Hello,

We research traffic control for small electric aircraft, and we need one full-size machine to try our software on and show to visitors. It is an uncrewed flying car test vehicle: a battery quadrotor with a narrow cabin on three wheels. We need one, with no series to follow.

It will hover on a slack tether about 3 m up, in a hall or a sheltered dry yard at 5 to 35 °C. We want 12 minutes of hover on a charge, at no more than 28 kW from the battery. Each rotor must be able to give 750 N. Ready to fly, it should weigh no more than 150 kg, and it must stand a 2 g landing. Our technicians may work on 100 V class supplies, never above 120 V DC.

Our stylists have fixed the cabin's outside surface, with its openings, wheel fairings and two tail vanes: 3.9 m long, 0.93 m wide at the belt line and 1.67 m to the top of the roof hump. They will hollow its flanks wherever your rotors need air. The vehicle goes lengthwise through a door 4.1 m wide and 2.0 m high, rolled by two people over a flat floor.

Crew stand beside it, so nobody may be able to brush a blade from the side. A stop by hand and one by radio must each cut every rotor. The batteries must come out without taking the cabin apart.

We hope to stay under €120,000, flight software aside. We assume you are a prototype vehicle builder with the usual machining, sheet metal, welding, plastics, wood and electronics benches, and with suppliers for castings, composites, printing and finishing.

Kind regards

---

## What the hover asks for

At 150 kg each rotor lifts 150 × 9.81 / 4 = 368 N. A 1.35 m propeller sweeps 1.43 m², so the ideal power is 3.8 kW a rotor, or 15 kW in all. With about 65% of the battery's power reaching the air, that is 23 kW.

The load cases are 750 N at each hub, and a 2 g landing. I size the structure for 182 kg, because that is where the pieces and cables add up.

## Choices that set the layout

| Question | Options | Outcome |
|---|---|---|
| Propeller | 1.0, 1.35 or 1.6 m | 1.0 m needs 23 × 1.35 = 31 kW even at 150 kg. 1.6 m, with the same gap between rings, makes the vehicle 4.16 m wide. **1.35 m** |
| Rotor height | Above the hump, or round the roof | Rings starting at 1,670 put the driver housings at 2,068 mm, over the door. **Round the roof** |
| Rotor support | Boom plus separate guard, or a ring that does both | The guard needs a stiff mounting anyway, and a boom repeats it. **Structural ring** |
| Body | Carbon monocoque, or welded frame with a formed skin | Carbon is lighter, but needs layup moulds and curing for a single vehicle. The price aim spoke for plastic, but the weight now asks for carbon skins, moulds included. A frame still keeps the main loads out of them. **Frame and skin** |
| Drive | Geared, or direct | A gearbox adds wear and four more assemblies. **Direct** |

The rotors stand at x and y = ±1,040 mm. Their rings are 1,580 mm outside and 1,400 mm inside. The propeller turns about halfway up the 165 mm depth, with about 24 mm at the tips.

## From hub to cabin frame

Three arms carry each motor to the ring's crown. Each arm is a pair of 1.2 mm 7075 plates, 20 mm apart on a foam core. An arm takes 250 N. Just outside its root block the moment is 250 × 0.612 = 153 N m, and two plates 67 mm deep see 85 MPa.

Inside the plastic ring runs a rolled 25 × 60 mm aluminium hoop. It has a 1.5 mm wall over its mounts and 1 mm elsewhere. The ring overhangs three M10 mounts, which share about 0.5 kN m. I estimate up to 140 N m at each, so each post is forked and welded to both walls of the hoop. Turned cups in the cross beams take the bolts. Only their feet are welded, so their seats stay hard.

The beams lie on a truss of 20 mm square and 20 × 30 mm tube, 380 mm between side planes. 6061 keeps about 110 MPa of yield beside a weld. My estimate there is 65 to 71 MPa, to be tested by a static pull.

## Rotor, motor and current

At 182 kg a rotor hovers on 446 N and about 30 N m. The motor gives 36 N m rated and 60 N m peak, and full thrust takes about 51 N m. At 38 rpm/V the motor makes 0.25 N m/A, so full thrust takes about 203 A against the 300 A bridge.

Two 6005 bearings carry the shaft. Thrust goes up through their outer rings into the motor plate, which closes their seat.

The blades are laminated ash with fixed pitch. One weighs about 0.38 kg, centred 0.286 m out. At 2,700 rpm (283 rad/s) it pulls 0.38 × 0.286 × 283² = 8.7 kN. Two M10 bolts through the 22 mm tang press on the wood at 8,700 / (2 × 10 × 22) = 20 MPa.

## Battery and stopping

Sixteen six-cell 20 Ah packs form four strings of four. That gives 100.8 V full and 16 × 22.2 × 20 = 7.1 kWh. A fifth pack in each string would make 126 V, over the limit. Full thrust draws about 68 kW, or 190 A a string at the nominal 88.8 V, against 200 A allowed. Below 68,000 / (4 × 200) = 85 V, which part-used packs reach under load, it is over, so the packs need a higher current rating.

Each string has a fuse, and one contactor feeds all four drives. Arming key, stop button and radio relay lie in series in its control circuit, so any one drops it.

Power cables climb the middle posts in guides, enter each ring from below, run round inside it and leave beside the driver arm. The driver sits on that arm, close to its motor.

## On the ground

The wheelbase is 2,510 mm. With the mass centred between the rotors, the nose wheel carries 690 / 2,510 = 27%, and two stays lead its load up to the front beam.

A rear wheel at 2 g carries 1.3 kN. The 12 mm axle sees 650 × 16.5 = 10.7 N m, which is 63 MPa. Every wheel runs on two 6001 bearings.

## How one set gets made

| Pieces | Material | Process and what it asks |
|---|---|---|
| Cabin panels, ring shells | ABS; all but the roof hump to become carbon | Vacuum formed on simple tools; draft, trimmed edges. Carbon is laid up in moulds and cured |
| Windscreen | Polycarbonate | Formed and trimmed |
| Frame tubes | 6061-T6 | Sawn and TIG welded; vents where welds close a tube |
| Ring hoops | 6061-T6 | Rolled in two arcs |
| Arm, housing, motor and grip plates | 7075-T6 | Laser cut; riveted or bolted, as it does not weld well |
| Battery tray, decks | 5052-H32 | Laser cut; the tray is folded |
| Carriers, bells | 6061-T6 | Turned, with bearing or magnet seats in one chucking, then milled |
| Shafts | 42CrMo4 | Turned |
| Heat sinks | 6063-T6 | Sawn from finned profile |
| Formers, pack nest | Plywood | Laser cut |
| Blades | Ash | Routed |

Stators, magnet rings, wheels, packs, bridges, contactor and navigation unit are bought.

## Building it and getting back in

1. Weld the frame with its tray and its power and belly decks in a jig, and paint it.
2. Close the rings round their hoops and bolt them on.
3. Bond on formers, side panels, windscreen and roof.
4. Fit the wheels from below. Power units, packs and avionics go in through the left rear opening, and come out the same way.
5. Build each motor with its arms and driver on the bench, then screw it to its ring.
6. Run the motors bare and try the stops before fitting propellers.

## Check against the brief

| Target | Verdict |
|---|---|
| Door, 4.1 × 2.0 m | Met: 3.66 m wide, about 1.73 m high over the cables |
| Cabin surface as styled | Met as drawn: 3.88 m long, 0.93 m at the belt, 1.67 m to the hump; the panels are formed to it |
| Slack tether | **Missed:** the frame has no tether point yet. Its floor needs an eye, sized for the snatch load |
| 150 kg | **Missed:** about 172 kg, or 182 kg with cables. This is the price of leaving out carbon. Panels and ring shells must go to carbon, once its saving and cost are worked out, but not the roof hump, which would shield the radio stop and the antenna. Even the 166 kg that 28 kW allows at 35 °C needs 16 kg off, plus the weight of the outriggers; would you accept 166 kg? |
| 28 kW in hover | **Missed:** about 31 kW at 182 kg. At 170 kg it is 31 × (170 / 182)^1.5 = 28 kW, with nothing in hand if less than 65% reaches the air; to be measured in hover. Thinner air at 35 °C makes that 29 kW, so the weight must fall to about 166 kg |
| 12 minutes | **Missed with a reserve:** 7.1 / 31 gives 14 minutes to empty, 11 with a fifth held back. At 28 kW, 0.8 × 7.1 / 28 gives 12, just as tight; to be timed |
| 750 N a rotor | **Missed on paper**, to be tested: the torque is there, but scaling from hover gives about 730 N at the 2,700 rpm limit. That limit must rise to at least 2,700 × √(750 / 730) = 2,737 rpm, and about 2,830 in 35 °C air, which adds to the blade pull: 9.6 kN, for which the blade roots must first be checked |
| 2 g landing | To be tested; by hand calculation the axle sees 63 MPa of the 205 that 304 steel yields at, a stay about 0.9 kN of the 2.6 that buckles it, and the axle beam 1,300 × 190 / 4,060 = 61 MPa of 110 beside its welds |
| 120 V limit | Met: 100.8 V |
| Blades guarded from the side | Met: the ring wall reaches 85 mm above and 80 mm below their plane; they can still be reached from above and below, so nobody may be inside the barrier while the drives are live or a blade turns. The key on the cabin is turned with the barrier's stop button pressed |
| Stops by hand and radio | Both met in the circuit, but by hand **missed** in flight: nobody behind the barrier reaches the cabin's button. A second one there must be wired in series with it, down the tether. Both stops are to be tried before flight, the radio one from all round and below, as carbon flanks could shield it |
| Batteries out with the cabin whole | Met, by the side opening: a pack is 98 mm high, and the gap about 345 mm where it passes |
| Rolled by two people | To be tested. To turn it they must lift 0.27 × 182 × 9.81 = 480 N at the nose; if they cannot, the nose wheel must swivel |
| Dry, 5 to 35 °C | To be tested for heat; the motors are open, so no rain |
| €120,000 | Not costed. Stock tube, flat plates and four like rotor units serve it; carbon skins add to the cost |

Compromises, open until you agree and their conditions are met:

- The nose wheel does not steer, and there are no springs or brakes.
- The stance is narrow: about 350 N sideways at ring height tips the vehicle. A castored outrigger each side must prevent that, sized for someone leaning on a ring.
- A stop in the air drops it, and a quadrotor cannot hold itself level on three rotors. It flies only over a clear floor. A barrier must keep everyone farther off than the tethered vehicle can reach.

Open points, not yet in the model below:

- Holding up release: tether eye, second stop button, castored outriggers, carbon skins, stronger packs.
- Due before the first flight: speed limit, barrier.

design.py (build123d, millimetres) builds the pieces and their assembly, and ends with product, the parts list, where each made piece names the folder of its shop programs. Its other words: bodies: what moves as one, the first standing still; joins: how the copies of a body hold; joints: a tree, each at 0 in the pose drawn; rolls: how it runs on the floor; cables: drawn only; order: each copy with the way it comes from, and how far; show: about six seconds of the product at work; along: threaded on before the wire is fixed; yearly: how many are made in a year; spec: the ratings, loads, sizes and flows of such a product; drives: what moves each axis; balances: it walks, flies, swims or balances. Part 1 of 3:

FILE: design.py
"""Uncrewed flying car test vehicle: a battery quadrotor with a narrow cabin on three wheels.

x is the vehicle's left, y its rear. Sizes are in the airframe, whose rotor plane is level; on its wheels it stands nose down.
"""
import math
from bisect import bisect
from functools import cache
from itertools import accumulate, cycle

from build123d import *


# ---- Layout
PITCH = 2  # nose down
ROTOR_X = ROTOR_Y = 1040
SIDES = (1, -1)  # left, right
LEAD_IN = 0.3
SEAM = 0.18  # bond line between two trimmed edges; a band of glass tape backs each seam inside

RING_R, DUCT_R, RING_Z0, RING_H, RING_PARTING, RING_WALL = 790, 700, 1290, 165, 82, 1.8
UPPER_RIM, LOWER_RIM = (RING_PARTING + side * SEAM / 2 for side in SIDES)
UPPER_RING = [(RING_R, UPPER_RIM, 0), (787, 135, 100), (776, RING_H, 22), (716, RING_H, 22), (702, 130, 100), (DUCT_R, UPPER_RIM, 0)]  # (r, z, radius)
LOWER_RING = [(RING_R, LOWER_RIM, 0), (787, 30, 100), (776, 0, 22), (703, 0, 6), (DUCT_R, LOWER_RIM, 0)]
HOOP_R, HOOP, INNER_ARC = 745, (25, 60), 100  # two arcs, butt welded; the thicker one lies over the mounts
HOOPS = {"Inner hoop": (1.5, -INNER_ARC / 2, INNER_ARC), "Outer hoop": (1, INNER_ARC / 2, 360 - INNER_ARC)}  # wall, start, degrees
# The ring overhangs its three mounts, so each carries up to 140 N m: a hollow post whose fork is welded to both walls of the hoop
RING_POST, RING_POST_H, RING_POST_BASE, FORK_PLAY = (34, 3.5), 100, 18, 0.3
SPIGOT_D, SPIGOT_PLAY, SEAT_RELIEF, RING_BOLT = 30, 1, (22, 0.5), 10  # the relief makes the bolt press on the rim of the seat
CROWN_POST, CROWN_SPIGOT_D = (24, 2), 16  # two under each arm, whose shoulders carry the shell
HOOP_UNDER, CROWN_POST_H = RING_PARTING - HOOP[1] / 2, RING_H - RING_PARTING - HOOP[1] / 2
MOUNT_TURN, MOUNT_SPREAD = 79, 32  # three mounts a ring, from the driver's arm
POWER_D, MAIN_D, SIGNAL_D, WIRE_D = 10, 16, 5, 3  # cables
GROMMETS, GROMMET_LIP = {POWER_D: 14, SIGNAL_D: 8}, (2, 1.5)  # by cable: the hole that it fits; lip: overhang, thickness
INLET_R, INLETS = 733, [(20, POWER_D), (22, POWER_D), (24, SIGNAL_D)]  # in the underside: (degrees from the middle mount, cable); those for the other hand drain the ring
OUTLET_R, OUTLETS = 739, [(3.8, POWER_D), (-3.8, POWER_D), (5.2, SIGNAL_D)]  # in the crown: (degrees from the driver's arm, cable)

HEAD_Z, ARMS = 1500, 3
CROWN = RING_Z0 + RING_H - HEAD_Z
ARM_T, ARM_GAP, RIVET_D, RIVET_HOLE, SPACER = 1.2, 20, 4, 4.1, (7.5, 1.5)
ARM_OUTLINE = [(40, 2, 2), (140, 2, 6), (140, -28, 4), (480, -28, 1500), (697, -60, 3), (712, -39, 3), (778, -39, 2), (775, -30, 4), (385, 69, 1700), (40, 69, 2)]
ARM_TIES = [(175, 58), (175, -17), (470, 32), (615, -37), (320, 51), (320, -17), (470, -20), (615, -1)]  # rivets through spacers
ARM_CORE = [(140, -11, 5), (470, -14, 500), (700, -41, 5), (700, -26, 5), (470, 26, 500), (320, 45, 500), (140, 53, 5)]  # keeps the plates from buckling
ROOT_S, ROOT_H, ROOT_WINDOW, ROOT_SCREWS = (44, 132), 70, (70, 28, 8), (68, 108)
ROOT_HOLES, ROOT_HOLE = [(88, 10.5), (88, 59.5), (106, 59.5)], 13
ROOT_RIVETS = [(s, z) for s in (54, 122) for z in (12, 58)]
FOOT_S, FOOT_W, FOOT_T, FOOT_H, FOOT_PITCH = (716, 760), 62, 5, 21, 42
FOOT_RIVETS = [(724, -31.5), (750, -31.5)]
PLATE_T, PLATE_R, PLATE_LOBE, PLATE_BORE, PLATE_VENT = 5, 80, (122, 34), 42, (60, 30, 22)  # vents: radius, degrees from an arm, size
STAR_T, STAR_R, STAR_LOBE, STAR_BORE = 3, 54, (80, 24), 44
PILLAR_R, CARRIER_SCREW_R, SLEEVE = 42, 68, (14, 2.5)

MOTOR_BEARING, BEARING_GAP = (25, 32, 47, 12), 25  # 6005, sealed, on a k5 shaft in an H7 seat: bore, over the inner ring, outside, width
BEARING_Z = (-PLATE_T - 2 * MOTOR_BEARING[3] - BEARING_GAP, -PLATE_T - MOTOR_BEARING[3])
STATOR_R, STATOR_Z, WINDING, POLES = (85, 113), (-46, -21), (92, 111, 7), 36  # winding: inner and outer radius, overhang
LEAD_R, PHASE_TURNS, HALL_TURN, LEAD_H = 102, (28, 36, 44), -35, 6
MAGNET_R, GLUE = (114, 122), 0.04  # glue: bond line in a round seat
HUB_R, SPOKE_W, SPOKE_R, RIM_R = 29, 14, 75, 81  # over the rim, the spokes end well inside their windows' corners
CARRIER = [(20.5, BEARING_Z[0] - 3), (HUB_R, BEARING_Z[0] - 3), (HUB_R, -50), (88, -50), (88, STATOR_Z[0]), (STATOR_R[0] - GLUE, STATOR_Z[0]), (STATOR_R[0] - GLUE, -20), (STATOR_R[0] - 1, -19),
           (SPOKE_R, -19), (SPOKE_R, -PLATE_T), (24, -PLATE_T), (MOTOR_BEARING[2] / 2, -PLATE_T - 0.5), (MOTOR_BEARING[2] / 2, BEARING_Z[0]), (20.5, BEARING_Z[0])]
BELL_R, BELL_Z, BELL_FLOOR, BELL_STEP_R, BOSS_Z, SHAFT_HEAD = 125, (-68, -14), -64, 120, -115, (32, 5)
BELL_BORE, BELL_WINDOWS, BELL_WINDOW_R, BELL_SPOKE, BELL_NOTCHES, BELL_NOTCH = 25.02, 6, (42, 100), 20, 24, (112, 12, 6)  # notch: from radius, width, depth
BELL = [(BELL_BORE / 2, BELL_FLOOR - 0.5), (BELL_BORE / 2 + 0.5, BELL_FLOOR), (BELL_STEP_R, BELL_FLOOR), (BELL_STEP_R, STATOR_Z[0]), (MAGNET_R[1] + GLUE, STATOR_Z[0]), (MAGNET_R[1] + GLUE, BELL_Z[1] - 1), (MAGNET_R[1] + 1, BELL_Z[1]),
        (BELL_R, BELL_Z[1]), (BELL_R, BELL_Z[0]), (HUB_R, BELL_Z[0]), (HUB_R, BOSS_Z), (SHAFT_HEAD[0] / 2 + 0.5, BOSS_Z), (SHAFT_HEAD[0] / 2 + 0.5, BOSS_Z + SHAFT_HEAD[1]),
        (BELL_BORE / 2 + 0.5, BOSS_Z + SHAFT_HEAD[1]), (BELL_BORE / 2, BOSS_Z + SHAFT_HEAD[1] + 0.5)]
PILOT_D, PILOT_Z, SHAFT_THREAD, SHAFT_TOP, SHAFT_DRILL = 20, BOSS_Z - 10, (16, 2), 27, (16, 105)
TOMMY_D, TOMMY_Z = 4, PILOT_Z + 5  # a bar through this hole holds the shaft while its nut is run down; for the last turn, to 60 N m, the bell is held by its hub screw holes
INNER_SPACER, OUTER_SPACER, COLLAR = (25.2, 31), (41, 46.8), (16.2, 31, 8)

GRIP, GRIP_T, HUB_PCD, HUB_SCREWS, BLADE_BOLTS, BLADE_TURN = (260, 60), 4, 46, 4, (68, 112), 40
TANG_R, TANG_W, TANG_T = (32, 136), 56, 22
BLADE_Z = BOSS_Z - GRIP_T - TANG_T / 2
BLADE = [(215, 100, 20, 17), (310, 104, 17, 13.5), (430, 93, 14, 10.5), (560, 76, 11, 8), (675, 54, 9, 5.5)]  # radius, chord, pitch angle, thickness
CAMBER, TRAILING_EDGE = 0.035, 1.6

# ---- Driver housing, on the arm that points to the middle of the vehicle
HOUSING_T, HOUSING_HALF = 1, ARM_GAP * 1.5 + ARM_T
HOUSING_OUTLINE = [(160, -30, 5), (500, -34, 1200), (697, -64, 4), (712, -37, 4), (778, -32, 2), (640, 85, 20), (590, 90, 20), (470, 188, 20), (160, 188, 6)]
HOUSING_BOLTS, HOUSING_STAYS = ARM_TIES[:4], [(175, 175), (455, 174)]
HOUSING_SLOTS, HOUSING_SLOT, HOUSING_HOLES = [(222, 140), (255, 150), (288, 140), (410, 120)], (10, 44), [(205, 28), (205, 2), (345, 22), (545, 48), (495, 110)]
SINK_AT, SINK, SINK_BASE, SINK_END, FINS, FIN_T, FIN_PITCH, SINK_PITCH = (255, 126), (130, 24, 100), 6, 8, 12, 1.5, 9.5, 70
SINK_SCREWS = [(a * (SINK[0] - SINK_END) / 2, b * SINK_PITCH / 2) for a in SIDES for b in SIDES]
BRIDGE_PITCH, LINK_AT, DRIVER_BOARD_AT = 95, (348, 126), (415, 120)
BOARD, BOARD_T, BOARD_INSET, STANDOFF = (90, 70), 1.6, 5, (4.2, 8)
BOARD_HOLES = [(a * (BOARD[0] / 2 - BOARD_INSET), b * (BOARD[1] / 2 - BOARD_INSET)) for a in SIDES for b in SIDES]
PLUG_H, PLUGS = 7, {  # sockets on the driver board, then on the flight board
    "bus": (38, 0), "gates": (-37, 0), "Hall": (0, 29),
    "supply": (-38, -8), "Backup battery": (-38, 10), "Navigation unit": (38, 0), "Radio": (-12, 29), "Rangefinder": (12, 29), **{f"driver {k + 1}": (15 * k - 22.5, -29) for k in range(4)},
}

TUBE, LIGHT_TUBE, HEAVY_TUBE, RAIL, BOX = (20, 20, 1.5), (20, 20, 1), (20, 20, 2), (30, 20, 1.5), (30, 50, 2)
BEAM_SLEEVE, SLEEVE_HOLE, SLEEVE_FLANGE_T, SLEEVE_TOP, SLEEVE_BOLT_HOLE = (24.9, 17.5), 25, 3, 12, 11  # a cup in the beam, with the ring's bolt deep inside; only its foot is welded, so its seat stays hard
HALF, TRUSS_X, FLOOR_Z, BEAM_H, VENT_D = TUBE[0] / 2, 190, 330, 60, 3
FLOOR_TOP, BEAM_Z = FLOOR_Z + HALF, RING_Z0 - SLEEVE_FLANGE_T - BEAM_H
TOP_Z = BEAM_Z - RAIL[0]
SEAMS = (-1020, -200, 715)  # of the cabin's panels, each on a former
NOSE_BEAM_Y, MID_Y, REAR_Y, PILLAR_Y, DIAGONAL_GAP = -1610, SEAMS[1], SEAMS[2], -1570, 40
MOUNTS = [(ROTOR_X + HOOP_R * math.cos(a), ROTOR_Y - HOOP_R * math.sin(a)) for a in (math.radians(90 + MOUNT_TURN + k * MOUNT_SPREAD) for k in (-1, 0, 1))]  # (x, y) of the rear left ring's
BEAM_END, TIE_X, TIE_ROD, END_Y = 20, 278, (10, 1.5), MOUNTS[2][1]
STAY_FOOT = (-1770, 235)  # (y, z): two stays lead the nose wheel's load up to the front beam
GUIDE, GUIDE_Z, GUIDE_PITCH, GUIDE_PLAY, WIRE_PITCH = (72, 76), (740, 1080), 16, 0.5, 4  # cable guides on the middle posts
POWER_RISERS = {(lane, end): (TRUSS_X + 28 + GUIDE_PITCH * lane, MID_Y - 34 + GUIDE_PITCH / 2 * end) for lane in (0, 1) for end in SIDES}
WIRE_RISERS = [(TRUSS_X + WIRE_PITCH * (k - 2), MID_Y - 26) for k in range(5)]
FORMER_T, FORMER_W, SILL_Z, REAR_FORMER_Z, BOND = 6, 60, 450, (640, 1280), 0.1

# ---- Tail vanes
VANE_AT, VANE_RISE, VANE_SKEW, VANE_DROOP = (366, 775, 971), 13, 2.7, 23
VANE_T, VANE_BEND_R, VANE_FLANGE, VANE_CHORD, VANE_TIP = 1.5, 4, 32, 630, [(55, 220), (630, 150)]
STUB_D, STUB_HOLE, STUB_ALONG, STUB_UP = 14, 16, (80, 500), 18

# ---- Wheels: y, outside diameter, tyre width, radius over the rim's flanges
NOSE_WHEEL, REAR_WHEEL, TRACK = (-1820, 315, 54, 108), (REAR_Y - HALF - BOX[0] / 2, 430, 44, 184), 760
WHEEL_BEARING, WHEEL_HUB, WIRE_SPOKES, FLAT_SPOKES = (12, 17.1, 28, 8), (36, 60), 16, 5  # 6001, sealed
NOSE_PRESS, REAR_PRESS = 0.015, 0.03  # bearing seats: N7 in the aluminium hub, tighter in the nylon ones
FORK_T, FORK_HALF, AXLE_BEAM_Z, AXLE_PLAY, AXLE_END, AXLE_SPACER = 5, 40, 445, 0.03, (10, 18), (12.2, 16)

# ---- Battery, power deck and avionics
PACK, PACK_GAP, PACK_ROWS, PACK_COLUMNS, PACK_POST = (65, 200, 90), 8, 4, 4, (65, 14, 8)  # posts: from the middle, size, height
CROSS_Y = (SEAMS[0], *[MID_Y + k * (PACK[1] + PACK_GAP) for k in range(PACK_ROWS + 1)])  # a cross tube lies under each end of each pack
PACK_Y = (MID_Y + CROSS_Y[-1]) / 2
NEST_T, PAD_T, PAD_SQUEEZE, STRAP_L, STRAP_PITCH, KEY_HOLE = 9, 10, 3.2, 350, 330, 9
TRAY_T, TRAY_R, TRAY_HALF, TRAY_Y, TRAY_HOLE, TRAY_SLOT = 1.2, 1.5, 152, (MID_Y - HALF, CROSS_Y[-1] + HALF), 50, (36, 150)
TRAY_H = TRAY_T + PACK[2] + PAD_T - PAD_SQUEEZE
COLUMN_X = [(k - (PACK_COLUMNS - 1) / 2) * (PACK[0] + PACK_GAP) for k in range(PACK_COLUMNS)]
ROW_Y = [PACK_Y + (k - (PACK_ROWS - 1) / 2) * (PACK[1] + PACK_GAP) for k in range(PACK_ROWS)]
DECK_T, POWER_DECK, POWER_DECK_Y, CLINCH_D = 1.5, (2 * TRUSS_X, 370), -465, 5.4
AVIONICS_DECK, AVIONICS_Y, AVIONICS_PITCH, DAMPER = (310, 350), -260, (270, 320), (15, 15)  # it hangs under two bearers, and drops out between the top rails
UPRIGHT, BEARER = (10, 275), (2 * TRUSS_X + 16, 16, 5)
AVIONICS_Z, FLIGHT_BOARD_AT = BEAM_Z + UPRIGHT[1] - DAMPER[1] - DECK_T, (-90, -80)
BELLY_DECK, BELLY_DECK_AT = (84, 64), (0, 10)
LUG_T, LUG_REACH, POST = 3, 8, (10, 10)  # of bought electrical units; terminal posts: size, height
UNITS = {  # deck, place on it, case, terminal posts
    "Fuse block": ("power", (0, 135), (160, 60, 30), [*[(x, 15) for x in (-60, -20, 20, 60)], (60, -15), (-60, -15), (0, -15)]),
    "Contactor": ("power", (100, 20), (60, 60, 62), [(8, 16), (8, -16), (-20, 10), (-20, -10)]),
    "Precharge unit": ("power", (0, 20), (44, 70, 28), [(11, 24), (11, -24), (-11, 24), (-11, -24), (11, 0)]),
    "Converter": ("power", (-110, 20), (62, 100, 22), [(-15, -35), (15, -35), (-15, 35), (15, 35)]),
    "Plus busbar": ("power", (95, -125), (130, 44, 22), [(x, y) for y in (11, -11) for x in (-45, -15, 15, 45)]),
    "Minus busbar": ("power", (-95, -125), (130, 44, 22), [(x, y) for y in (11, -11) for x in (-48, -24, 0, 24, 48)]),
    "Navigation unit": ("avionics", (90, 0), (80, 90, 90), [(-25, -25)]),
    "Radio": ("avionics", (-90, 70), (70, 50, 20), [(20, -12), (-20, 12), (0, 12)]),
    "Backup battery": ("avionics", (70, 120), (110, 40, 30), [(-35, 0)]),
    "Rangefinder": ("belly", (0, 0), (44, 30, 20), [(-11, 0), (11, 0)]),  # its posts are the lenses
}
SWITCH_PANEL, SWITCH_PANEL_T, SWITCH_PANEL_Z, SWITCH_Y, SWITCH_PITCH, SWITCH_D = (90, 170), 3, 610, 58, 52, 22

NOSE_Y = [(100, -2035), (330, -2065), (480, -2065), (600, -2042), (720, -1990), (870, -1890), (1000, -1770), (1130, -1642), (1290, -1478), (1455, -1270)]  # by height
NOSE_ROUND = [(100, 730), (600, 695), (850, 635), (1050, 470), (1180, 285), (1290, 170), (1455, 260)]  # by height: length over which the nose widens
BELLY_Z = [(-2100, 235), (-1800, 195), (-1450, 170), (-1100, 165), (-700, 178), (-300, 188), (200, 200), (700, 215), (1800, 230)]  # by y
TAIL_Y = [(100, 515), (400, 840), (620, 1110), (830, 1380), (1050, 1620), (1270, 1815), (1455, 1780)]  # by height
BELLY_ROUND, TAIL_ROUND = 300, 260
BELT_X = [(-2100, 415), (-1550, 435), (-1200, 455), (-800, 465), (-400, 455), (0, 418), (500, 372), (900, 345), (1400, 345), (1800, 350)]  # by y: half width at the belt line
LEAN = [(100, 0.66), (300, 0.67), (480, 0.73), (650, 0.83), (850, 0.955), (1000, 1.03), (1150, 1.1), (1270, 1.15), (1455, 1.08)]  # by height: share of that width
WAIST_FLARE = [(-1300, 0), (-1000, 0), (-700, 40), (-450, 90), (0, 140), (450, 185), (700, 150), (1100, 80), (1500, 60), (1800, 40)]  # by y: added under the rings
FLARE_Z = [(900, 0), (1020, 0), (1120, 0.12), (1200, 0.58), (1275, 1.08), (1455, 0.95)]  # by height: share of the flare
SCALLOP_R = [(900, 470), (990, 575), (1060, 645), (1150, 684), (RING_Z0, DUCT_R + 9), (1455, DUCT_R + 14)]  # by height: hollow under each rotor
FULLNESS, KEEL_LEAN, DECK_Z = 2.4, 0.04, 1452
POD_Y, POD_Z, POD_SIZE, POD_FULLNESS, POD_BLEND = 590, 490, (635, 540, 300), 2.6, 260  # rear wheel fairings
SCOOP_TIP, SCOOP_HEEL, SCOOP_X, SCOOP_SILL = (-1722, 860), (-1735, 622), (322, 240), 0.42  # nose scoop: (y, z) of its corners, x at tip and heel
HUMP_Z = [(-1400, 1330), (-1120, 1462), (-800, 1558), (-480, 1625), (-100, 1670), (250, 1660), (650, 1605), (1050, 1535), (1400, 1450), (1700, 1340)]  # by y
HUMP_FOOT, HUMP_BLEND = 1250, 60
HUMP_X = [(-1400, 150), (-1040, 205), (-600, 280), (0, 345), (600, 290), (1040, 212), (1700, 160)]  # by y: half width
SKIRT, RUN_ON, ROOF_HALF, ROOF_SEAM, SEAL, SKIN = 14, 40, 400, 600, 0.5, 2.5  # seal: sealant between roof and rings
LOFTS = {  # how its sections lie, from y, to y, sections, points on each
    "bow": ("fan", -2100, SEAMS[0], 121, 80),
    "side": ("side", SEAMS[0], SEAMS[1], 32, 70),
    "waist": ("side", SEAMS[1], SEAMS[2], 33, 70),
    "stern": ("fan", SEAMS[2], 1900, 91, 70),
    "front crown": ("crown", -1600, -ROOF_SEAM, 41, 45),
    "front deck": ("deck", -ROOF_SEAM, 0, 19, 81),
    "rear deck": ("deck", 0, ROOF_SEAM, 19, 81),
    "rear dome": ("dome", ROOF_SEAM, 1900, 71, 80),
}
NOSE_SEAM, TAIL_SEAM = -1610, 1330  # the seams are filled and painted over
PANELS = {  # loft, from y, to y, wall: thicker round the big openings
    "nose": ("bow", -2100, NOSE_SEAM, SKIN),
    "cheek": ("bow", NOSE_SEAM, SEAMS[0], SKIN),
    "side": ("side", SEAMS[0], SEAMS[1], 3.6),
    "waist": ("waist", SEAMS[1], SEAMS[2], 3.6),
    "haunch": ("stern", SEAMS[2], TAIL_SEAM, 2.8),
    "tail": ("stern", TAIL_SEAM, 1900, 2),
    "front roof": ("front crown", -1600, -ROOF_SEAM, SKIN),
    "front hump": ("front deck", -ROOF_SEAM, 0, SKIN),
    "rear hump": ("rear deck", 0, ROOF_SEAM, SKIN),
    "rear roof": ("rear dome", ROOF_SEAM, 1900, SKIN),
}
# Openings, as corners with radii. In the sides, (y, z):
FRONT_OPENING = [(-615, 470, 14), (-900, 725, 700), (-1300, 885, 700), (-1550, 885, 60), (-1537, 640, 40), (-1425, 575, 120), (-1325, 470, 70)]
REAR_OPENING = [(-445, 560, 60), (-405, 490, 30), (-200, 485, 170), (-30, 645, 600), (100, 835, 350), (480, 980, 80), (530, 1250, 40), (90, 1250, 400), (-450, 993, 1500), (-720, 850, 130)]
LOW_OPENING = [(-1880, 380, 11), (-1690, 458, 300), (-1560, 440, 80), (-1505, 325, 30)]
TAIL_OPENING = [(1380, 975, 14), (1010, 860, 25), (1110, 735, 25)]
# In the belly and the roof, (x, y) on the left:
CHIN_OPENING = [(135, -1985, 120), (150, -1640, 70)]
BELLY_OPENING = [(110, -60, 80), (260, 215, 400), (520, 480, 300), (560, 900, 250), (300, 1060, 300)]
HUMP_WINDOW = [(110, -1080, 11), (100, -650, 900), (125, -250, 30), (300, -215, 20), (255, -600, 900)]
HUMP_SLITS = [[(165, 20, 11), (310, 100, 15), (280, 480, 11)], [(110, 130, 11), (215, 600, 300), (190, 1080, 11), (135, 560, 300)]]
SCREEN_IN_ROOF = [(177, -1560, 0), (130, -1215, 45)]
SCREEN_IN_NOSE = [(100, 1005, 140), (214, 1135, 150), (154, 1330, 0)]  # (x, z)
SCREEN_AT, SCREEN_SLOPE, SCREEN_T, SCREEN_BLANK = (0, -1520, 1245), 38, 2, (265, 400)
SCREEN_PANE, SCREEN_RIM = (470, 740), -62  # trimmed size and level, in its own plane; it laps under the skin

# ---- Standard parts
CLEARANCE = {3: 3.2, 4: 4.5, 6: 6.6, 8: 9, 10: 10.5}
CAP_HEADS, BUTTON_HEADS = {4: 7, 6: 10, 8: 13, 10: 16}, {3: (5.7, 1.65), 4: (7.6, 2.2), 6: (10.5, 3.3)}  # ISO 4762, ISO 7380
LOCK_NUTS = {4: (7, 3.2, 5), 10: (16, 8.4, 11.4), 16: (24, 14.8, 19.6)}  # across flats, height of the hexagon, height
WASHER = (10.5, 20, 2)  # ISO 7089 M10
SCREWS = {
    "Vane screw": ("ISO7380", 6, 12), "Deck screw": ("ISO4762", 4, 8), "Damper screw": ("ISO7380", 4, 8), "Board screw": ("ISO7380", 3, 6), "Ring bolt": ("ISO4762", 10, 30),
    "Foot screw": ("ISO4762", 6, 20), "Root screw": ("ISO4762", 6, 16), "Star screw": ("ISO7380", 6, 12), "Pillar bolt": ("ISO4762", 8, 90), "Carrier screw": ("ISO4762", 6, 16),
    "Housing bolt": ("ISO4762", 4, 75), "Housing screw": ("ISO7380", 4, 8), "Bridge screw": ("ISO4762", 4, 12), "Hub screw": ("ISO4762", 6, 45), "Blade bolt": ("ISO4762", 10, 45),
}
BASE = (Align.CENTER, Align.CENTER, Align.MIN)
HANGING = (Align.CENTER, Align.CENTER, Align.MAX)


# ================================================================ Sketches
def polar(radius, degrees):
    return radius * math.cos(math.radians(degrees)), radius * math.sin(math.radians(degrees))


def rounded_line(corners, closed=True):
    """Lines and arcs through corners (u, v, radius)."""
    edges, ends = [], []
    for before, (u, v, radius), after in zip([corners[-1], *corners], corners, [*corners[1:], corners[0]]):
        at = Vector(u, v)
        a, b = (Vector(before[:2]) - at).normalized(), (Vector(after[:2]) - at).normalized()
        half = math.radians(a.get_angle(b)) / 2
        reach = radius / math.tan(half)
        ends.append((at + a * reach, at + (a + b).normalized() * (radius / math.sin(half) - radius), at + b * reach))
    for (start, middle, end), after in zip(ends, [*ends[1:], ends[0]]):
        if (end - start).length > 1e-6:
            edges.append(Edge.make_three_point_arc(start, middle, end))
        edges.append(Edge.make_line(end, after[0]))
    return edges if closed else edges[:-1]


def face_of(edges):
    face = Face(Wire(edges))
    return face if face.normal_at().Z > 0 else -face


def rounded(corners):
    return face_of(rounded_line(corners))


def both_sides(half):
    return [*half, *[(-u, v, r) for u, v, r in half[::-1]]]


def drill_sketch(size, centres):
    """Takes round holes out of the sketch in hand."""
    with Locations(*centres):
        Circle(size / 2, mode=Mode.SUBTRACT)


def cut_plate(sketch, thickness):
    with BuildPart() as part:
        extrude(sketch, thickness, dir=(0, 0, 1))
    return part.part


def turned(profile):
    """A round piece from its half section (r, z)."""
    with BuildPart() as part:
        with BuildSketch(Plane.XZ):
            add(rounded([(r, z, 0) for r, z in profile]))
        revolve(axis=Axis.Z)
    return part.part


def bush(bore, outside, length):
    with BuildPart() as part:
        Cylinder(outside / 2, length, align=BASE)
        Cylinder(bore / 2, length, align=BASE, mode=Mode.SUBTRACT)
    return part.part


def eased_ring(bore, outside, length):
    """A ring whose four edges lead in."""
    blank = bush(bore, outside, length)
    with BuildPart() as part:
        add(blank)
        chamfer(part.edges().filter_by(GeomType.CIRCLE), LEAD_IN)
    return part.part


def round_tube(section, length):
    return bush(section[0] - 2 * section[1], section[0], length)


def tapped_post(size, length, thread, depth):
    """A length of bar, tapped in its top."""
    return turned([(0, 0), (size / 2, 0), (size / 2, length), (thread / 2, length), (thread / 2, length - depth), (0, length - depth)])


def windows(count, inner, outer, spoke, corner, turn=0):
    """The openings between the spokes of a wheel."""
    with BuildSketch() as sketch:
        Circle(outer)
        Circle(inner, mode=Mode.SUBTRACT)
        with PolarLocations(outer / 2 + 1, count, turn):
            Rectangle(outer + 2, spoke, mode=Mode.SUBTRACT)
        fillet([v for v in sketch.vertices() if len([e for e in sketch.edges() if e.distance_to(v) < 1e-6 and e.geom_type == GeomType.LINE]) == 1], corner)
    return sketch.sketch


# ================================================================ Cabin
def curve(rows):
    """A smooth line through rows that never overshoots them, as a function of the station."""
    at = [r[0] for r in rows]
    rates = [(b[1] - a[1]) / (b[0] - a[0]) for a, b in zip(rows, rows[1:])]
    slopes = [rates[0], *(2 * p * q / (p + q) if p * q > 0 else 0 for p, q in zip(rates, rates[1:])), rates[-1]]

    def size(s):
        k = bisect(at, s) - 1
        if not 0 <= k < len(rates):
            k = max(k, 0)
            return rows[k][1] + slopes[k] * (s - at[k])
        h = at[k + 1] - at[k]
        t = (s - at[k]) / h
        return (1 - t) ** 2 * ((1 + 2 * t) * rows[k][1] + t * h * slopes[k]) + t * t * ((3 - 2 * t) * rows[k + 1][1] + (t - 1) * h * slopes[k + 1])

    return size


nose_y, nose_round, belly_z, tail_y, belt_x, lean, waist_flare, flare_z, scallop_r, hump_z, hump_x = map(
    curve, (NOSE_Y, NOSE_ROUND, BELLY_Z, TAIL_Y, BELT_X, LEAN, WAIST_FLARE, FLARE_Z, SCALLOP_R, HUMP_Z, HUMP_X))


def blend(a, b, width):
    """Joins two bodies, given by how far a point lies outside each, with a fillet of that width."""
    return min(a, b) - max(width - abs(a - b), 0) ** 3 / (6 * width * width)


def carve(a, b, width):
    """Takes body b out of body a, and rounds the edge."""
    return -blend(-a, b, width)


def hull(x, y, z):
    """How far a point lies outside the plain hull: a full oval section between nose, belly, tail and deck lines."""
    half = belt_x(y) * lean(z) + waist_flare(y) * flare_z(z)
    shares = (abs(x) / half, 1 - (y - nose_y(z)) / nose_round(z), 1 - (z - belly_z(y)) / BELLY_ROUND, 1 - (tail_y(z) - y) / TAIL_ROUND, (z - RING_Z0 - 20) / (DECK_Z - RING_Z0 - 20))
    keel = KEEL_LEAN * (x / half - (x / half) ** 2) * min(max((RING_Z0 - z) / 100, 0), 1)
    return (sum(s ** FULLNESS for s in shares if s > 0) ** (1 / FULLNESS) + keel - 1) * 350


def flank(x, y, z):
    """The cabin's side: the hull with a wheel fairing, the hollows under the rotors and the nose scoop."""
    pod = (sum((abs(v) / s) ** POD_FULLNESS for v, s in zip((x, y - POD_Y, z - POD_Z), POD_SIZE)) ** (1 / POD_FULLNESS) + KEEL_LEAN * x / POD_SIZE[0] - 1) * 350
    side = blend(hull(x, y, z), pod, POD_BLEND)
    side = carve(side, math.hypot(x - ROTOR_X, abs(y) - ROTOR_Y) - scallop_r(z), 45)
    if y < -1500:
        (tip_y, tip_z), (heel_y, heel_z) = SCOOP_TIP, SCOOP_HEEL
        floor = SCOOP_X[1] + (SCOOP_X[0] - SCOOP_X[1]) * (z - heel_z) / (tip_z - heel_z) + 0.05 * (y - heel_y) - x
        back = (y - heel_y - 0.35 * (x - SCOOP_X[1])) * 0.94
        sill = (heel_z - z + SCOOP_SILL * (y - heel_y) - 0.8 * (x - SCOOP_X[1])) * 0.74
        side = carve(side, -blend(blend(-floor, -back, 30), -sill, 30), 30)
    return side


def hump(x, y, z):
    """The hump over the avionics."""
    oval = ((abs(x) / hump_x(y)) ** FULLNESS + (max(z - HUMP_FOOT, 0) / (hump_z(y) - HUMP_FOOT)) ** FULLNESS) ** (1 / FULLNESS)
    return (oval - 1) * 250 + max(abs(y) - 1250, 0) * 0.3


def roof(x, y, z):
    return blend(hull(x, y, z), hump(x, y, z), HUMP_BLEND)


def normal(body, p):
    """The unit normal of a body near point p, and how far p lies off its surface."""
    here = body(*p)
    rate = [(body(*(v + 0.01 * (i == k) for i, v in enumerate(p))) - here) / 0.01 for k in range(3)]
    size = math.hypot(*rate)
    return [r / size for r in rate], here / size


def meet(body, start, way):
    """Where a line from a point inside a body leaves it."""
    near, far = 0, 20
    at = lambda s: [a + s * w for a, w in zip(start, way)]
    while body(*at(far)) < 0:
        near, far = far, far + 20
    for _ in range(22):
        mid = (near + far) / 2
        near, far = (mid, far) if body(*at(mid)) < 0 else (near, mid)
    return at(near)


def outline(body, start, across, done, count):
    """A section of a body in the plane square to across, from start until done(point) passes zero: count points with their normals."""
    def settled(p):
        for _ in range(2):
            n, off = normal(body, p)
            tilt = sum(a * b for a, b in zip(n, across))
            p = [v - off * (a - tilt * b) / (1 - tilt * tilt) for v, a, b in zip(p, n, across)]
        return p, n

    p, n = settled(start)
    line = [p]
    while len(line) < 4 or done(p) < 0:
        way = [across[(k + 1) % 3] * n[(k + 2) % 3] - across[(k + 2) % 3] * n[(k + 1) % 3] for k in range(3)]
        p, n = settled([v + 10 * w / math.hypot(*way) for v, w in zip(p, way)])
        line.append(p)
    share = done(line[-2]) / (done(line[-2]) - done(p))
    line[-1] = [a + share * (b - a) for a, b in zip(line[-2], p)]
    run = [0, *accumulate(math.dist(a, b) for a, b in zip(line, line[1:]))]
    spots = [(min(bisect(run, s := run[-1] * k / (count - 1)), len(run) - 1), s) for k in range(count)]
    points = [settled([a + (b - a) * (s - run[i - 1]) / (run[i] - run[i - 1]) for a, b in zip(line[i - 1], line[i])])[0] for i, s in spots]
    return [(Vector(p), Vector(normal(body, p)[0])) for p in points]


@cache
def skin_sections(name):
    """The sections of one of the skin's lofts, a little beyond its trimmed edges. Each is (its plane's normal, points with normals)."""
    kind, y0, y1, cuts, count = LOFTS[name]
    steps = [k / (cuts - 1) for k in range(cuts)]
    stations = [y0 - RUN_ON + (y1 - y0 + 2 * RUN_ON) * t for t in steps]
    if kind == "side":
        return [(Vector(0, 1, 0), outline(flank, meet(flank, (-SKIRT, y, 700), (0, 0, -1)), (0, -1, 0), lambda p: p[2] - RING_Z0 - RUN_ON, count)) for y in stations]
    if kind == "fan":
        way = -1 if y0 < 0 else 1
        pole = (-SKIRT, (y1 if way < 0 else y0) - way * 100, 750)
        rays = [(0, way * math.sin(math.pi * t), -math.cos(math.pi * t)) for t in steps]
        return [(Vector(0, way * r[2], -way * r[1]), outline(flank, meet(flank, pole, r), (0, r[2], -r[1]), lambda p: 60 - (p[1] - pole[1]) * r[1] - (p[2] - pole[2]) * r[2], count)) for r in rays]
    if kind == "deck":
        return [(Vector(0, 1, 0), outline(roof, meet(roof, (0, y, RING_Z0 - SKIRT), (1, 0, 0)), (0, -1, 0), lambda p: RING_Z0 - SKIRT - p[2], count)) for y in stations]
    if kind == "dome":
        pole, rays = (0, y0 - 100, RING_Z0 - SKIRT), [tuple(Vector(math.cos(math.pi * t) / 2, math.sin(math.pi * t)).normalized()) for t in steps]
        decks = [outline(roof, meet(roof, pole, r), (r[1], -r[0], 0), lambda p: hull(*p) - hump(*p), count // 2) for r in rays]
        return [(Vector(r[1], -r[0], 0), deck[:-1] + outline(roof, tuple(deck[-1][0]), (r[1], -r[0], 0), lambda p: 60 - p[0] * r[0] - (p[1] - pole[1]) * r[1], count // 2)) for r, deck in zip(rays, decks)]
    return [(Vector(1, 0, 0), outline(roof, meet(roof, (x, y1, RING_Z0 - SKIRT), (0, -1, 0)), (-1, 0, 0), lambda p: p[1] - y1 - RUN_ON, count)) for x in (ROOF_HALF * (2 * t - 1) for t in steps)]


def inset(sections, depth):
    """The sections' points, moved inward by depth; the first and last stay in their planes."""
    return [[p - (n - across * n.dot(across) * (k in (0, len(sections) - 1))) * depth for p, n in points] for k, (across, points) in enumerate(sections)]


def spline(points):
    return Edge.make_spline(points, parameters=list(range(len(points))))


def wall(sections, outer, inner):
    """The wall between two depths under a skin."""
    return Solid.make_loft([Wire([spline(a), Edge.make_line(a[-1], b[-1]), spline(b), Edge.make_line(b[0], a[0])]) for a, b in zip(inset(sections, outer), inset(sections, inner))])


FLANKS = [name for name, (loft_, *_) in PANELS.items() if LOFTS[loft_][0] in ("side", "fan")]


@cache
def panel_blank(name):
    """A panel as it comes off the forming tool, before its openings are routed."""
    loft_, y0, y1, thick = PANELS[name]
    z0, z1, x0 = (0, RING_Z0 - SEAM, SEAM / 2) if name in FLANKS else (RING_Z0, 2000, -1000)
    return wall(skin_sections(loft_), 0, thick) & Solid.make_box(1000 - x0, y1 - y0 - SEAM, z1 - z0, Plane((x0, y0 + SEAM / 2, z0)))


def openings(name):
    """What is routed out of a panel: {the side it is cut from: [(outline at its deep end, depth)]}."""
    _, y0, y1, _ = PANELS[name]
    if name in FLANKS:
        cuts = {
            "+X": [(Plane.YZ * rounded(c), 800) for c in (FRONT_OPENING, REAR_OPENING, LOW_OPENING, TAIL_OPENING)],
            "-Z": [(Pos(0, 0, POD_Z) * -rounded(both_sides(c)), POD_Z) for c in (CHIN_OPENING, BELLY_OPENING)],
            "-Y": [(Plane.XZ.offset(ROTOR_Y + 350) * rounded(both_sides(SCREEN_IN_NOSE)), 500)],
        }
    else:
        holes = [both_sides(SCREEN_IN_ROOF), *[[(side * x, y, r) for x, y, r in c] for c in (HUMP_WINDOW, *HUMP_SLITS) for side in SIDES]]
        rings = [Face(Wire.make_circle(RING_R + SEAL, Plane((a * ROTOR_X, b * ROTOR_Y, 0)))) for a in SIDES for b in SIDES]
        cuts = {"-Z": [(Pos(0, 0, 2000) * -face, 800) for face in (*map(rounded, holes), *rings)]}
    crosses = lambda face, depth: (box := face.bounding_box()).min.Y + min(face.normal_at().Y, 0) * depth < y1 and box.max.Y > y0
    crossing = {side: [cut for cut in faces if crosses(*cut)] for side, faces in cuts.items()}
    return {side: faces for side, faces in crossing.items() if faces}


def stub_holes(name):
    return [p for p in STUB_ENDS if name in FLANKS and PANELS[name][1] < p.Y < PANELS[name][2]]


@cache
def panel(name):
    """A cabin panel: its blank, less its openings."""
    blank, cuts = panel_blank(name), openings(name)
    with BuildPart() as part:
        add(blank)
        for faces in cuts.values():
            for face, depth in faces:
                extrude(face, depth, mode=Mode.SUBTRACT)
        for point in stub_holes(name):
            with Locations(Plane(point, z_dir=(1, 0, 0))):
                Cylinder(STUB_HOLE / 2, 60, mode=Mode.SUBTRACT)
    return part.part


def make_left_nose_panel():
    return panel("nose")


def make_right_nose_panel():
    return mirror(panel("nose"), Plane.YZ)


def make_left_cheek_panel():
    return panel("cheek")


def make_right_cheek_panel():
    return mirror(panel("cheek"), Plane.YZ)


def make_left_side_panel():
    return panel("side")


def make_right_side_panel():
    return mirror(panel("side"), Plane.YZ)


def make_left_waist_panel():
    return panel("waist")


def make_right_waist_panel():
    return mirror(panel("waist"), Plane.YZ)


def make_left_haunch_panel():
    return panel("haunch")


def make_right_haunch_panel():
    return mirror(panel("haunch"), Plane.YZ)


def make_left_tail_panel():
    return panel("tail")


def make_right_tail_panel():
    return mirror(panel("tail"), Plane.YZ)


def make_front_roof():
    return panel("front roof")


def make_front_hump():
    return panel("front hump")


def make_rear_hump():
    return panel("rear hump")


def make_rear_roof():
    return panel("rear roof")


def screen_sections():
    """The skin round the windscreen, in the pane's own plane."""
    c, s = polar(1, SCREEN_SLOPE)

    def skin(u, v, w):
        x, y, z = abs(u), SCREEN_AT[1] + v * c - w * s, SCREEN_AT[2] + v * s + w * c
        return hull(x, y, z) if z < RING_Z0 else roof(x, y, z)

    half_u, half_v = SCREEN_BLANK
    rows = [[meet(skin, (half_u * (i / 19.5 - 1), half_v * (k / 20 - 1), -200), (0, 0, 1)) for i in range(40)] for k in range(41)]
    return [(Vector(0, 1, 0), [(Vector(p), Vector(normal(skin, p)[0])) for p in row]) for row in rows]


SCREEN_DEPTH = SKIN + BOND


def make_windscreen():
    blank = wall(screen_sections(), SCREEN_DEPTH, SCREEN_DEPTH + SCREEN_T)
    with BuildPart() as part:
        add(blank)
        with Locations((0, 0, SCREEN_RIM)):
            Box(*SCREEN_PANE, 200, align=BASE, mode=Mode.INTERSECT)
    return part.part


def lining(y, start, way):
    """Where a line in a former's plane meets the glue on the inside of the skin, as (x, z)."""
    def inside(x, _, z):
        walls = [(at, next(p[3] for p in PANELS.values() if p[1] <= at <= p[2])) for at in (y - FORMER_T / 2, y - 0.01, y + 0.01, y + FORMER_T / 2)]
        return max(normal(flank, (x, at, z))[1] + thick for at, thick in walls) + BOND / 2

    return Vector(meet(inside, (start[0], y, start[1]), (way[0], 0, way[1]))[::2])


def arcs(points):
    """Arcs through an odd number of points."""
    return [Edge.make_three_point_arc(*points[k:k + 3]) for k in range(0, len(points) - 2, 2)]


def lines(points):
    return [Edge.make_line(a, b) for a, b in zip(points, points[1:])]


def floor_former_sketch(y):
    """A former that follows the belly from sill to sill, under a cross tube."""
    edge = [lining(y, (0, SILL_Z), polar(1, 90 * (k / 20 - 1))) for k in range(21)]
    rail, under = TRUSS_X + HALF, FLOOR_Z - HALF
    half = face_of([*arcs(edge), *lines([edge[-1], edge[-1] - (FORMER_W / 2, 0), (rail + FORMER_W / 2, FLOOR_TOP), (rail, FLOOR_TOP), (rail, under), (0, under), edge[0]])])
    with BuildSketch() as sketch:
        add(half)
        drill_sketch(FORMER_W, [(FORMER_W, under - FORMER_W)])
        mirror(about=Plane.YZ)
    return sketch.sketch


def make_front_former():
    return cut_plate(floor_former_sketch(SEAMS[0]), FORMER_T)


def make_middle_former():
    return cut_plate(floor_former_sketch(SEAMS[1]), FORMER_T)


@cache
def make_rear_former():
    low, high = REAR_FORMER_Z
    post = TRUSS_X + HALF
    edge = [lining(REAR_Y, (post, low + (high - low) * k / 64), (1, 0)) for k in range(65)]
    outline_ = face_of([*arcs(edge), *lines([edge[-1], (post, high), (post, low), edge[0]])])
    with BuildSketch() as sketch:
        add(outline_)
        for point in edge[8:-4:12]:
            drill_sketch(90, [((post + min(point.X, 2 * post)) / 2, point.Y)])
    return cut_plate(sketch.sketch, FORMER_T)


# The vane's flange lies along the skin: x down it, y along the root, z outward.
VANE_PLACE = Pos(VANE_AT) * Rot(0, 0, -VANE_SKEW) * Rot(VANE_RISE, 0, 0) * Rot(0, 90, 0)
STUB_ENDS = [(VANE_PLACE * Pos(-STUB_UP, along)).position for along in STUB_ALONG]
VANE_BEND = 90 - VANE_DROOP


def vane_sketches():
    """The flange and the blade, each from the edge of the bend."""
    flange = rounded([(0, 0, 0), (0, VANE_CHORD, 0), (-VANE_FLANGE, VANE_CHORD, 8), (-VANE_FLANGE, 0, 8)])
    with BuildSketch() as sketch:
        add(flange)
        drill_sketch(CLEARANCE[6], [(-STUB_UP, along) for along in STUB_ALONG])
    return sketch.sketch, rounded([(0, 0, 0), *[(span, along, 12) for along, span in VANE_TIP], (0, VANE_CHORD, 0)])


@cache
def make_left_vane():
    flange, blade = vane_sketches()
    hinge = Axis((0, 0, VANE_T + VANE_BEND_R), (0, -1, 0))
    with BuildPart() as part:
        extrude(flange, VANE_T)
        revolve(part.faces().sort_by(Axis.X)[-1], hinge, VANE_BEND)
        extrude(blade.rotate(hinge, VANE_BEND), VANE_T)
    return part.part


def make_right_vane():
    return mirror(make_left_vane(), Plane.XZ)


# ================================================================ Frame
def brace_z(y):
    return STUB_ENDS[0].Z + (y - STUB_ENDS[0].Y) * math.tan(math.radians(VANE_RISE))


TRUSS = {  # section, (y, z) of its ends, and how they are cut: square, level or plumb
    "Floor rail": (TUBE, (NOSE_BEAM_Y + BOX[0] / 2, FLOOR_Z), (REAR_Y + HALF, FLOOR_Z), "square"),
    "Top rail": (RAIL, (-END_Y - 2 * HALF, TOP_Z + RAIL[0] / 2), (END_Y + 2 * HALF, TOP_Z + RAIL[0] / 2), "square"),
    "Middle post": (TUBE, (MID_Y, FLOOR_TOP), (MID_Y, TOP_Z), "square"),
    "Rear post": (HEAVY_TUBE, (REAR_Y, FLOOR_TOP), (REAR_Y, TOP_Z), "square"),
    "Front pillar": (LIGHT_TUBE, (PILLAR_Y, FLOOR_TOP), (-END_Y, TOP_Z), "level"),
    "Front diagonal": (LIGHT_TUBE, (MID_Y - DIAGONAL_GAP, FLOOR_TOP), (-MOUNTS[1][1], TOP_Z), "level"),
    "Rear diagonal": (LIGHT_TUBE, (MID_Y + DIAGONAL_GAP, FLOOR_TOP), (REAR_Y - DIAGONAL_GAP, TOP_Z), "level"),
    "Tail brace": (TUBE, (REAR_Y + HALF, brace_z(REAR_Y + HALF)), (END_Y - HALF, brace_z(END_Y - HALF)), "plumb"),
    "Tail hanger": (TUBE, (END_Y, TOP_Z - 100), (END_Y, TOP_Z), "square"),
    "Nose stay": (LIGHT_TUBE, STAY_FOOT, (-END_Y, BEAM_Z), "level"),
}
CROSS = {  # section, half length, x of its sleeves
    "Cross tube": (TUBE, TRUSS_X - HALF, None),
    "Outrigger": (TUBE, TIE_X + HALF, None),
    "Nose beam": (BOX, TRUSS_X + 1.5 * HALF, None),
    "Axle beam": (BOX, TRACK / 2 + FORK_HALF + 3 * FORK_T, None),
    "Long beam": ((BOX[0], BEAM_H, 1.5), round(MOUNTS[0][0]) + BEAM_END, MOUNTS[0][0]),
    "Middle beam": ((BOX[0], BEAM_H, 1.5), round(MOUNTS[1][0]) + BEAM_END, MOUNTS[1][0]),
    "End beam": ((BOX[0], BEAM_H, 1.5), round(MOUNTS[2][0]) + BEAM_END, MOUNTS[2][0]),
}
SHUT_BY_WELDS = ("Middle post", "Rear post", "Front pillar", "Front diagonal", "Rear diagonal", "Tail brace", "Cross tube")  # each has a vent in its middle


def slope(name):
    _, (y0, z0), (y1, z1), _ = TRUSS[name]
    return math.degrees(math.atan2(z1 - z0, y1 - y0))


def cut_list(name):
    """Section, half length and mitre of a frame tube, which lies along x."""
    if name in CROSS:
        return *CROSS[name][:2], 0
    section, start, end, cut = TRUSS[name]
    return section, math.dist(start, end) / 2, {"square": 0, "level": slope(name) - 90, "plumb": slope(name)}[cut]


@cache
def frame_tube(name):
    (width, height, thick), half, mitre = cut_list(name)
    lead = width / 2 * math.tan(math.radians(mitre))
    with BuildPart() as part:
        with BuildSketch():
            Polygon((-half - lead, -width / 2), (half - lead, -width / 2), (half + lead, width / 2), (-half + lead, width / 2), align=None)
        extrude(amount=height / 2, both=True)
        Box(2 * (half + width), width - 2 * thick, height - 2 * thick, mode=Mode.SUBTRACT)
        if name in SHUT_BY_WELDS:
            Cylinder(VENT_D / 2, height, align=HANGING, mode=Mode.SUBTRACT)
        if name in CROSS and CROSS[name][2]:
            with Locations(*[(side * CROSS[name][2], 0) for side in SIDES]):
                Cylinder(SLEEVE_HOLE / 2, height, mode=Mode.SUBTRACT)
    return part.part


def make_floor_rail():
    return frame_tube("Floor rail")


def make_top_rail():
    return frame_tube("Top rail")


def make_middle_post():
    return frame_tube("Middle post")


def make_rear_post():
    return frame_tube("Rear post")


def make_front_pillar():
    return frame_tube("Front pillar")


def make_front_diagonal():
    return frame_tube("Front diagonal")


def make_rear_diagonal():
    return frame_tube("Rear diagonal")


def make_tail_brace():
    return frame_tube("Tail brace")


def make_tail_hanger():
    return frame_tube("Tail hanger")


def make_nose_stay():
    return frame_tube("Nose stay")


def make_cross_tube():
    return frame_tube("Cross tube")


def make_outrigger():
    return frame_tube("Outrigger")


def make_nose_beam():
    return frame_tube("Nose beam")


def make_axle_beam():
    return frame_tube("Axle beam")


def make_long_beam():
    return frame_tube("Long beam")


def make_middle_beam():
    return frame_tube("Middle beam")


def make_end_beam():
    return frame_tube("End beam")


SLEEVE_H = BEAM_H + SLEEVE_FLANGE_T


@cache
def make_beam_sleeve():
    with BuildPart() as part:
        Cylinder(BEAM_SLEEVE[0] / 2, BEAM_H, align=BASE)
        with Locations((0, 0, BEAM_H)):
            Cylinder(SPIGOT_D / 2, SLEEVE_FLANGE_T, align=BASE)
        Cylinder(BEAM_SLEEVE[1] / 2, SLEEVE_H - SLEEVE_TOP, align=BASE, mode=Mode.SUBTRACT)
        Cylinder(SLEEVE_BOLT_HOLE / 2, SLEEVE_H, align=BASE, mode=Mode.SUBTRACT)
    return part.part


TIE_LENGTH, TIE_VENT = BEAM_Z - FLOOR_TOP - TUBE[1], 40


@cache
def make_tie_rod():
    with BuildPart() as part:
        add(round_tube(TIE_ROD, TIE_LENGTH))
        with Locations(Plane((0, 0, TIE_VENT), z_dir=(1, 0, 0))):
            Cylinder(VENT_D / 2, TIE_ROD[0], align=BASE, mode=Mode.SUBTRACT)
    return part.part


STUB_LENGTHS = [(p.X - TRUSS_X - HALF) / math.cos(math.radians(VANE_SKEW)) for p in STUB_ENDS]
STUB_THREAD = (6, 16)


def vane_stub(length):
    """It ends at z = 0 under the vane, and is mitred to the tail brace."""
    post = Pos(0, 0, -length - 1) * tapped_post(STUB_D, length + 1, *STUB_THREAD)
    with BuildPart() as part:
        add(post)
        split(bisect_by=Plane((0, 0, -length), z_dir=(-math.tan(math.radians(VANE_SKEW)), 0, 1)))
    return part.part


@cache
def make_front_stub():
    return vane_stub(STUB_LENGTHS[0])


@cache
def make_rear_stub():
    return vane_stub(STUB_LENGTHS[1])


@cache
def make_upright():
    with BuildPart() as part:
        Cylinder(UPRIGHT[0] / 2, UPRIGHT[1], align=BASE)
    return part.part


BEARER_THREAD, BEARER_TAPS = 4, [(side * AVIONICS_PITCH[0] / 2, 0) for side in SIDES]


@cache
def make_bearer():
    with BuildSketch() as sketch:
        RectangleRounded(*BEARER[:2], 4)
        drill_sketch(BEARER_THREAD, BEARER_TAPS)
    return cut_plate(sketch.sketch, BEARER[2])


@cache
def make_cable_guide():
    """Drawn round the left middle post, which it takes in a notch."""
    with BuildSketch() as sketch:
        with Locations((-HALF - 8, HALF)):
            RectangleRounded(*GUIDE, 4, align=(Align.MIN, Align.MAX))
        with Locations((0, -HALF)):
            Rectangle(TUBE[0] + 2 * BOND, 2 * TUBE[0], align=(Align.CENTER, Align.MIN), mode=Mode.SUBTRACT)
        drill_sketch(POWER_D + GUIDE_PLAY, [(x - TRUSS_X, y - MID_Y) for x, y in POWER_RISERS.values()])
        with Locations((0, WIRE_RISERS[0][1] - MID_Y)):
            SlotCenterToCenter(WIRE_RISERS[-1][0] - WIRE_RISERS[0][0], 2 * WIRE_D, mode=Mode.SUBTRACT)
    return cut_plate(sketch.sketch, FORMER_T)


# ================================================================ Undercarriage
def hub_z(wheel):
    """The height of a hub whose tyre stands on the floor."""
    return (wheel[1] / 2 - wheel[0] * math.sin(math.radians(PITCH))) / math.cos(math.radians(PITCH))


AXLE_HOLE = WHEEL_BEARING[0] + 0.1


def leg_plate(corners):
    outline_ = rounded(corners)
    with BuildSketch() as sketch:
        add(outline_)
        drill_sketch(AXLE_HOLE, [(0, 0)])
    return cut_plate(sketch.sketch, FORK_T)


@cache
def make_fork_plate():
    """From the nose axle, with a jaw round the nose beam."""
    front, back = (NOSE_BEAM_Y + side * BOX[0] / 2 - NOSE_WHEEL[0] for side in (-1, 1))
    low, high = (FLOOR_Z + side * (BOX[1] / 2 + BOND) - hub_z(NOSE_WHEEL) for side in (-1, 1))
    return leg_plate([(-20, -32, 18), (back, low - 14, 3), (back, low, 0), (front, low, 0), (front, high, 0), (back, high, 0), (back, high + 14, 3), (front - 15, high + 14, 40), (-20, 10, 20)])


@cache
def make_leg_plate():
    """From a rear axle, with a jaw round the axle beam."""
    low, high = (AXLE_BEAM_Z + side * BOX[1] / 2 - hub_z(REAR_WHEEL) for side in (-1, 1))
    jaw = BOX[0] / 2 + BOND
    return leg_plate(both_sides([(19, -20, 18), (jaw + 17, high, 3), (jaw, high, 0), (jaw, low, 0)]))


def axle_profile():
    """From its middle; each end is threaded for a lock nut."""
    body, thread, shoulder = (WHEEL_BEARING[0] - AXLE_PLAY) / 2, AXLE_END[0] / 2, FORK_HALF + FORK_T - 1
    end = shoulder + AXLE_END[1]
    return [(thread - 1, end), (thread, end - 1), (thread, shoulder + 2.8), (thread - 1.1, shoulder + 2.8), (thread - 1.1, shoulder), (body - 0.5, shoulder), (body, shoulder - 0.5)]


@cache
def make_axle():
    half = [(0, axle_profile()[0][1]), *axle_profile()]
    return turned([*half, *[(r, -z) for r, z in half[::-1]]])


HUB_SPACER_L, FORK_SPACER_L = WHEEL_HUB[1] - 2 * WHEEL_BEARING[3], FORK_HALF - WHEEL_HUB[1] / 2


@cache
def make_wheel_spacer():
    return eased_ring(*AXLE_SPACER, HUB_SPACER_L)


@cache
def make_fork_spacer():
    return eased_ring(*AXLE_SPACER, FORK_SPACER_L)

def bore_hub(press):
    """Bores the bearing seats of the wheel in hand."""
    Cylinder(WHEEL_BEARING[2] / 2 - 3, WHEEL_HUB[1], mode=Mode.SUBTRACT)
    with Locations(*[(0, 0, side * (WHEEL_HUB[1] - WHEEL_BEARING[3]) / 2) for side in SIDES]):
        Cylinder((WHEEL_BEARING[2] - press) / 2, WHEEL_BEARING[3], mode=Mode.SUBTRACT)


def make_nose_wheel():
    seat = NOSE_WHEEL[3]
    rim = turned([(seat, -15), (seat, 15), (seat - 8, 14), (seat - 12, 6), (seat - 12, -6), (seat - 8, -14)])
    ends = [(Vector(*polar(21, 360 * k / WIRE_SPOKES + 40 * SIDES[k // 2 % 2]), 22 * SIDES[k % 2]), Vector(polar(seat - 8, 360 * k / WIRE_SPOKES))) for k in range(WIRE_SPOKES)]
    with BuildPart() as part:
        add(rim)
        Cylinder(WHEEL_HUB[0] / 2, WHEEL_HUB[1])
        with Locations(*[(0, 0, 22 * side) for side in SIDES]):
            Cylinder(25, 5)
        add([Solid.make_cylinder(1.15, (b - a).length, Plane(a, z_dir=b - a)) for a, b in ends])
        bore_hub(NOSE_PRESS)
    return part.part


@cache
def make_rear_wheel():
    seat = REAR_WHEEL[3]
    rim, gaps = turned([(seat, -15), (seat, 15), (seat - 12, 13), (seat - 20, 7), (seat - 20, -7), (seat - 12, -13)]), windows(FLAT_SPOKES, 34, seat - 20, 24, 8)
    with BuildPart() as part:
        Cylinder(seat - 20, 14)
        extrude(gaps, 7, both=True, mode=Mode.SUBTRACT)
        add(rim)
        Cylinder(WHEEL_HUB[0] / 2 + 2, WHEEL_HUB[1])
        bore_hub(REAR_PRESS)
    return part.part


@cache
def make_tyre(wheel):
    _, size, width, seat = wheel
    with BuildPart() as part:
        with BuildSketch(Plane.XZ):
            with Locations(((size - width) / 2, 0)):
                Circle(width / 2)
            Rectangle(2 * seat, 2 * width, mode=Mode.SUBTRACT)
        revolve(axis=Axis.Z)
    return part.part


# ================================================================ Rings
def shell_lines(corners):
    """The outside and the inside of a ring shell's section, from rim to rim."""
    def normal_to(a, b):
        n = Vector(a[1] - b[1], b[0] - a[0]).normalized()
        return n if n.dot(Vector(HOOP_R - a[0], RING_PARTING - a[1])) > 0 else -n

    normals = [normal_to(a, b) for a, b in zip(corners, corners[1:])]
    pairs = [(normals[0], Vector(math.copysign(1, normals[0].X), 0)), *zip(normals, normals[1:]), (normals[-1], Vector(math.copysign(1, normals[-1].X), 0))]
    shifts = [(a + b) / (1 + a.dot(b)) if radius else b / a.dot(b) for (a, b), (_, _, radius) in zip(pairs, corners)]
    return corners, [(r + RING_WALL * n.X, z + RING_WALL * n.Y, max(radius - RING_WALL, 0)) for (r, z, radius), n in zip(corners, shifts)]


CROWN_POSTS = [(HOOP_R, side * FOOT_PITCH / 2) for side in SIDES]
UPPER_RING_HOLES = [*[(tuple(Vector(p).rotate(Axis.Z, 360 * k / ARMS))[:2], CROWN_SPIGOT_D + SPIGOT_PLAY) for k in range(ARMS) for p in CROWN_POSTS], *[(polar(OUTLET_R, turn), GROMMETS[size]) for turn, size in OUTLETS]]
LOWER_RING_HOLES = [*[(polar(HOOP_R, k * MOUNT_SPREAD), SPIGOT_D + SPIGOT_PLAY) for k in (-1, 0, 1)], *[(polar(INLET_R, side * turn), GROMMETS[size]) for turn, size in INLETS for side in SIDES]]


def ring_shell(corners, holes):
    outer, inner = shell_lines(corners)
    section = rounded([*outer, *inner[::-1]])
    with BuildPart() as part:
        revolve(Plane.XZ * section, Axis.Z)
        for centre, size in holes:
            with Locations((*centre, corners[2][1])):
                Cylinder(size / 2, 20, mode=Mode.SUBTRACT)
    return part.part


@cache
def make_upper_ring_shell():
    return ring_shell(UPPER_RING, UPPER_RING_HOLES)


@cache
def make_lower_ring_shell():
    return ring_shell(LOWER_RING, LOWER_RING_HOLES)


def hoop_arc(name):
    """Each has a vent in the middle of its underside."""
    (width, height), (thick, start, degrees) = HOOP, HOOPS[name]
    with BuildPart() as part:
        with BuildSketch(Plane.XZ.rotated((0, 0, start))):
            with Locations((HOOP_R, 0)):
                Rectangle(width, height)
                Rectangle(width - 2 * thick, height - 2 * thick, mode=Mode.SUBTRACT)
        revolve(axis=Axis.Z, revolution_arc=degrees)
        with Locations(polar(HOOP_R, start + degrees / 2)):
            Cylinder(VENT_D / 2, height, align=HANGING, mode=Mode.SUBTRACT)
    return part.part


@cache
def make_inner_hoop():
    return hoop_arc("Inner hoop")


@cache
def make_outer_hoop():
    return hoop_arc("Outer hoop")


SPIGOT_H, CROWN_POST_THREAD = RING_WALL + BOND, (6, 16)
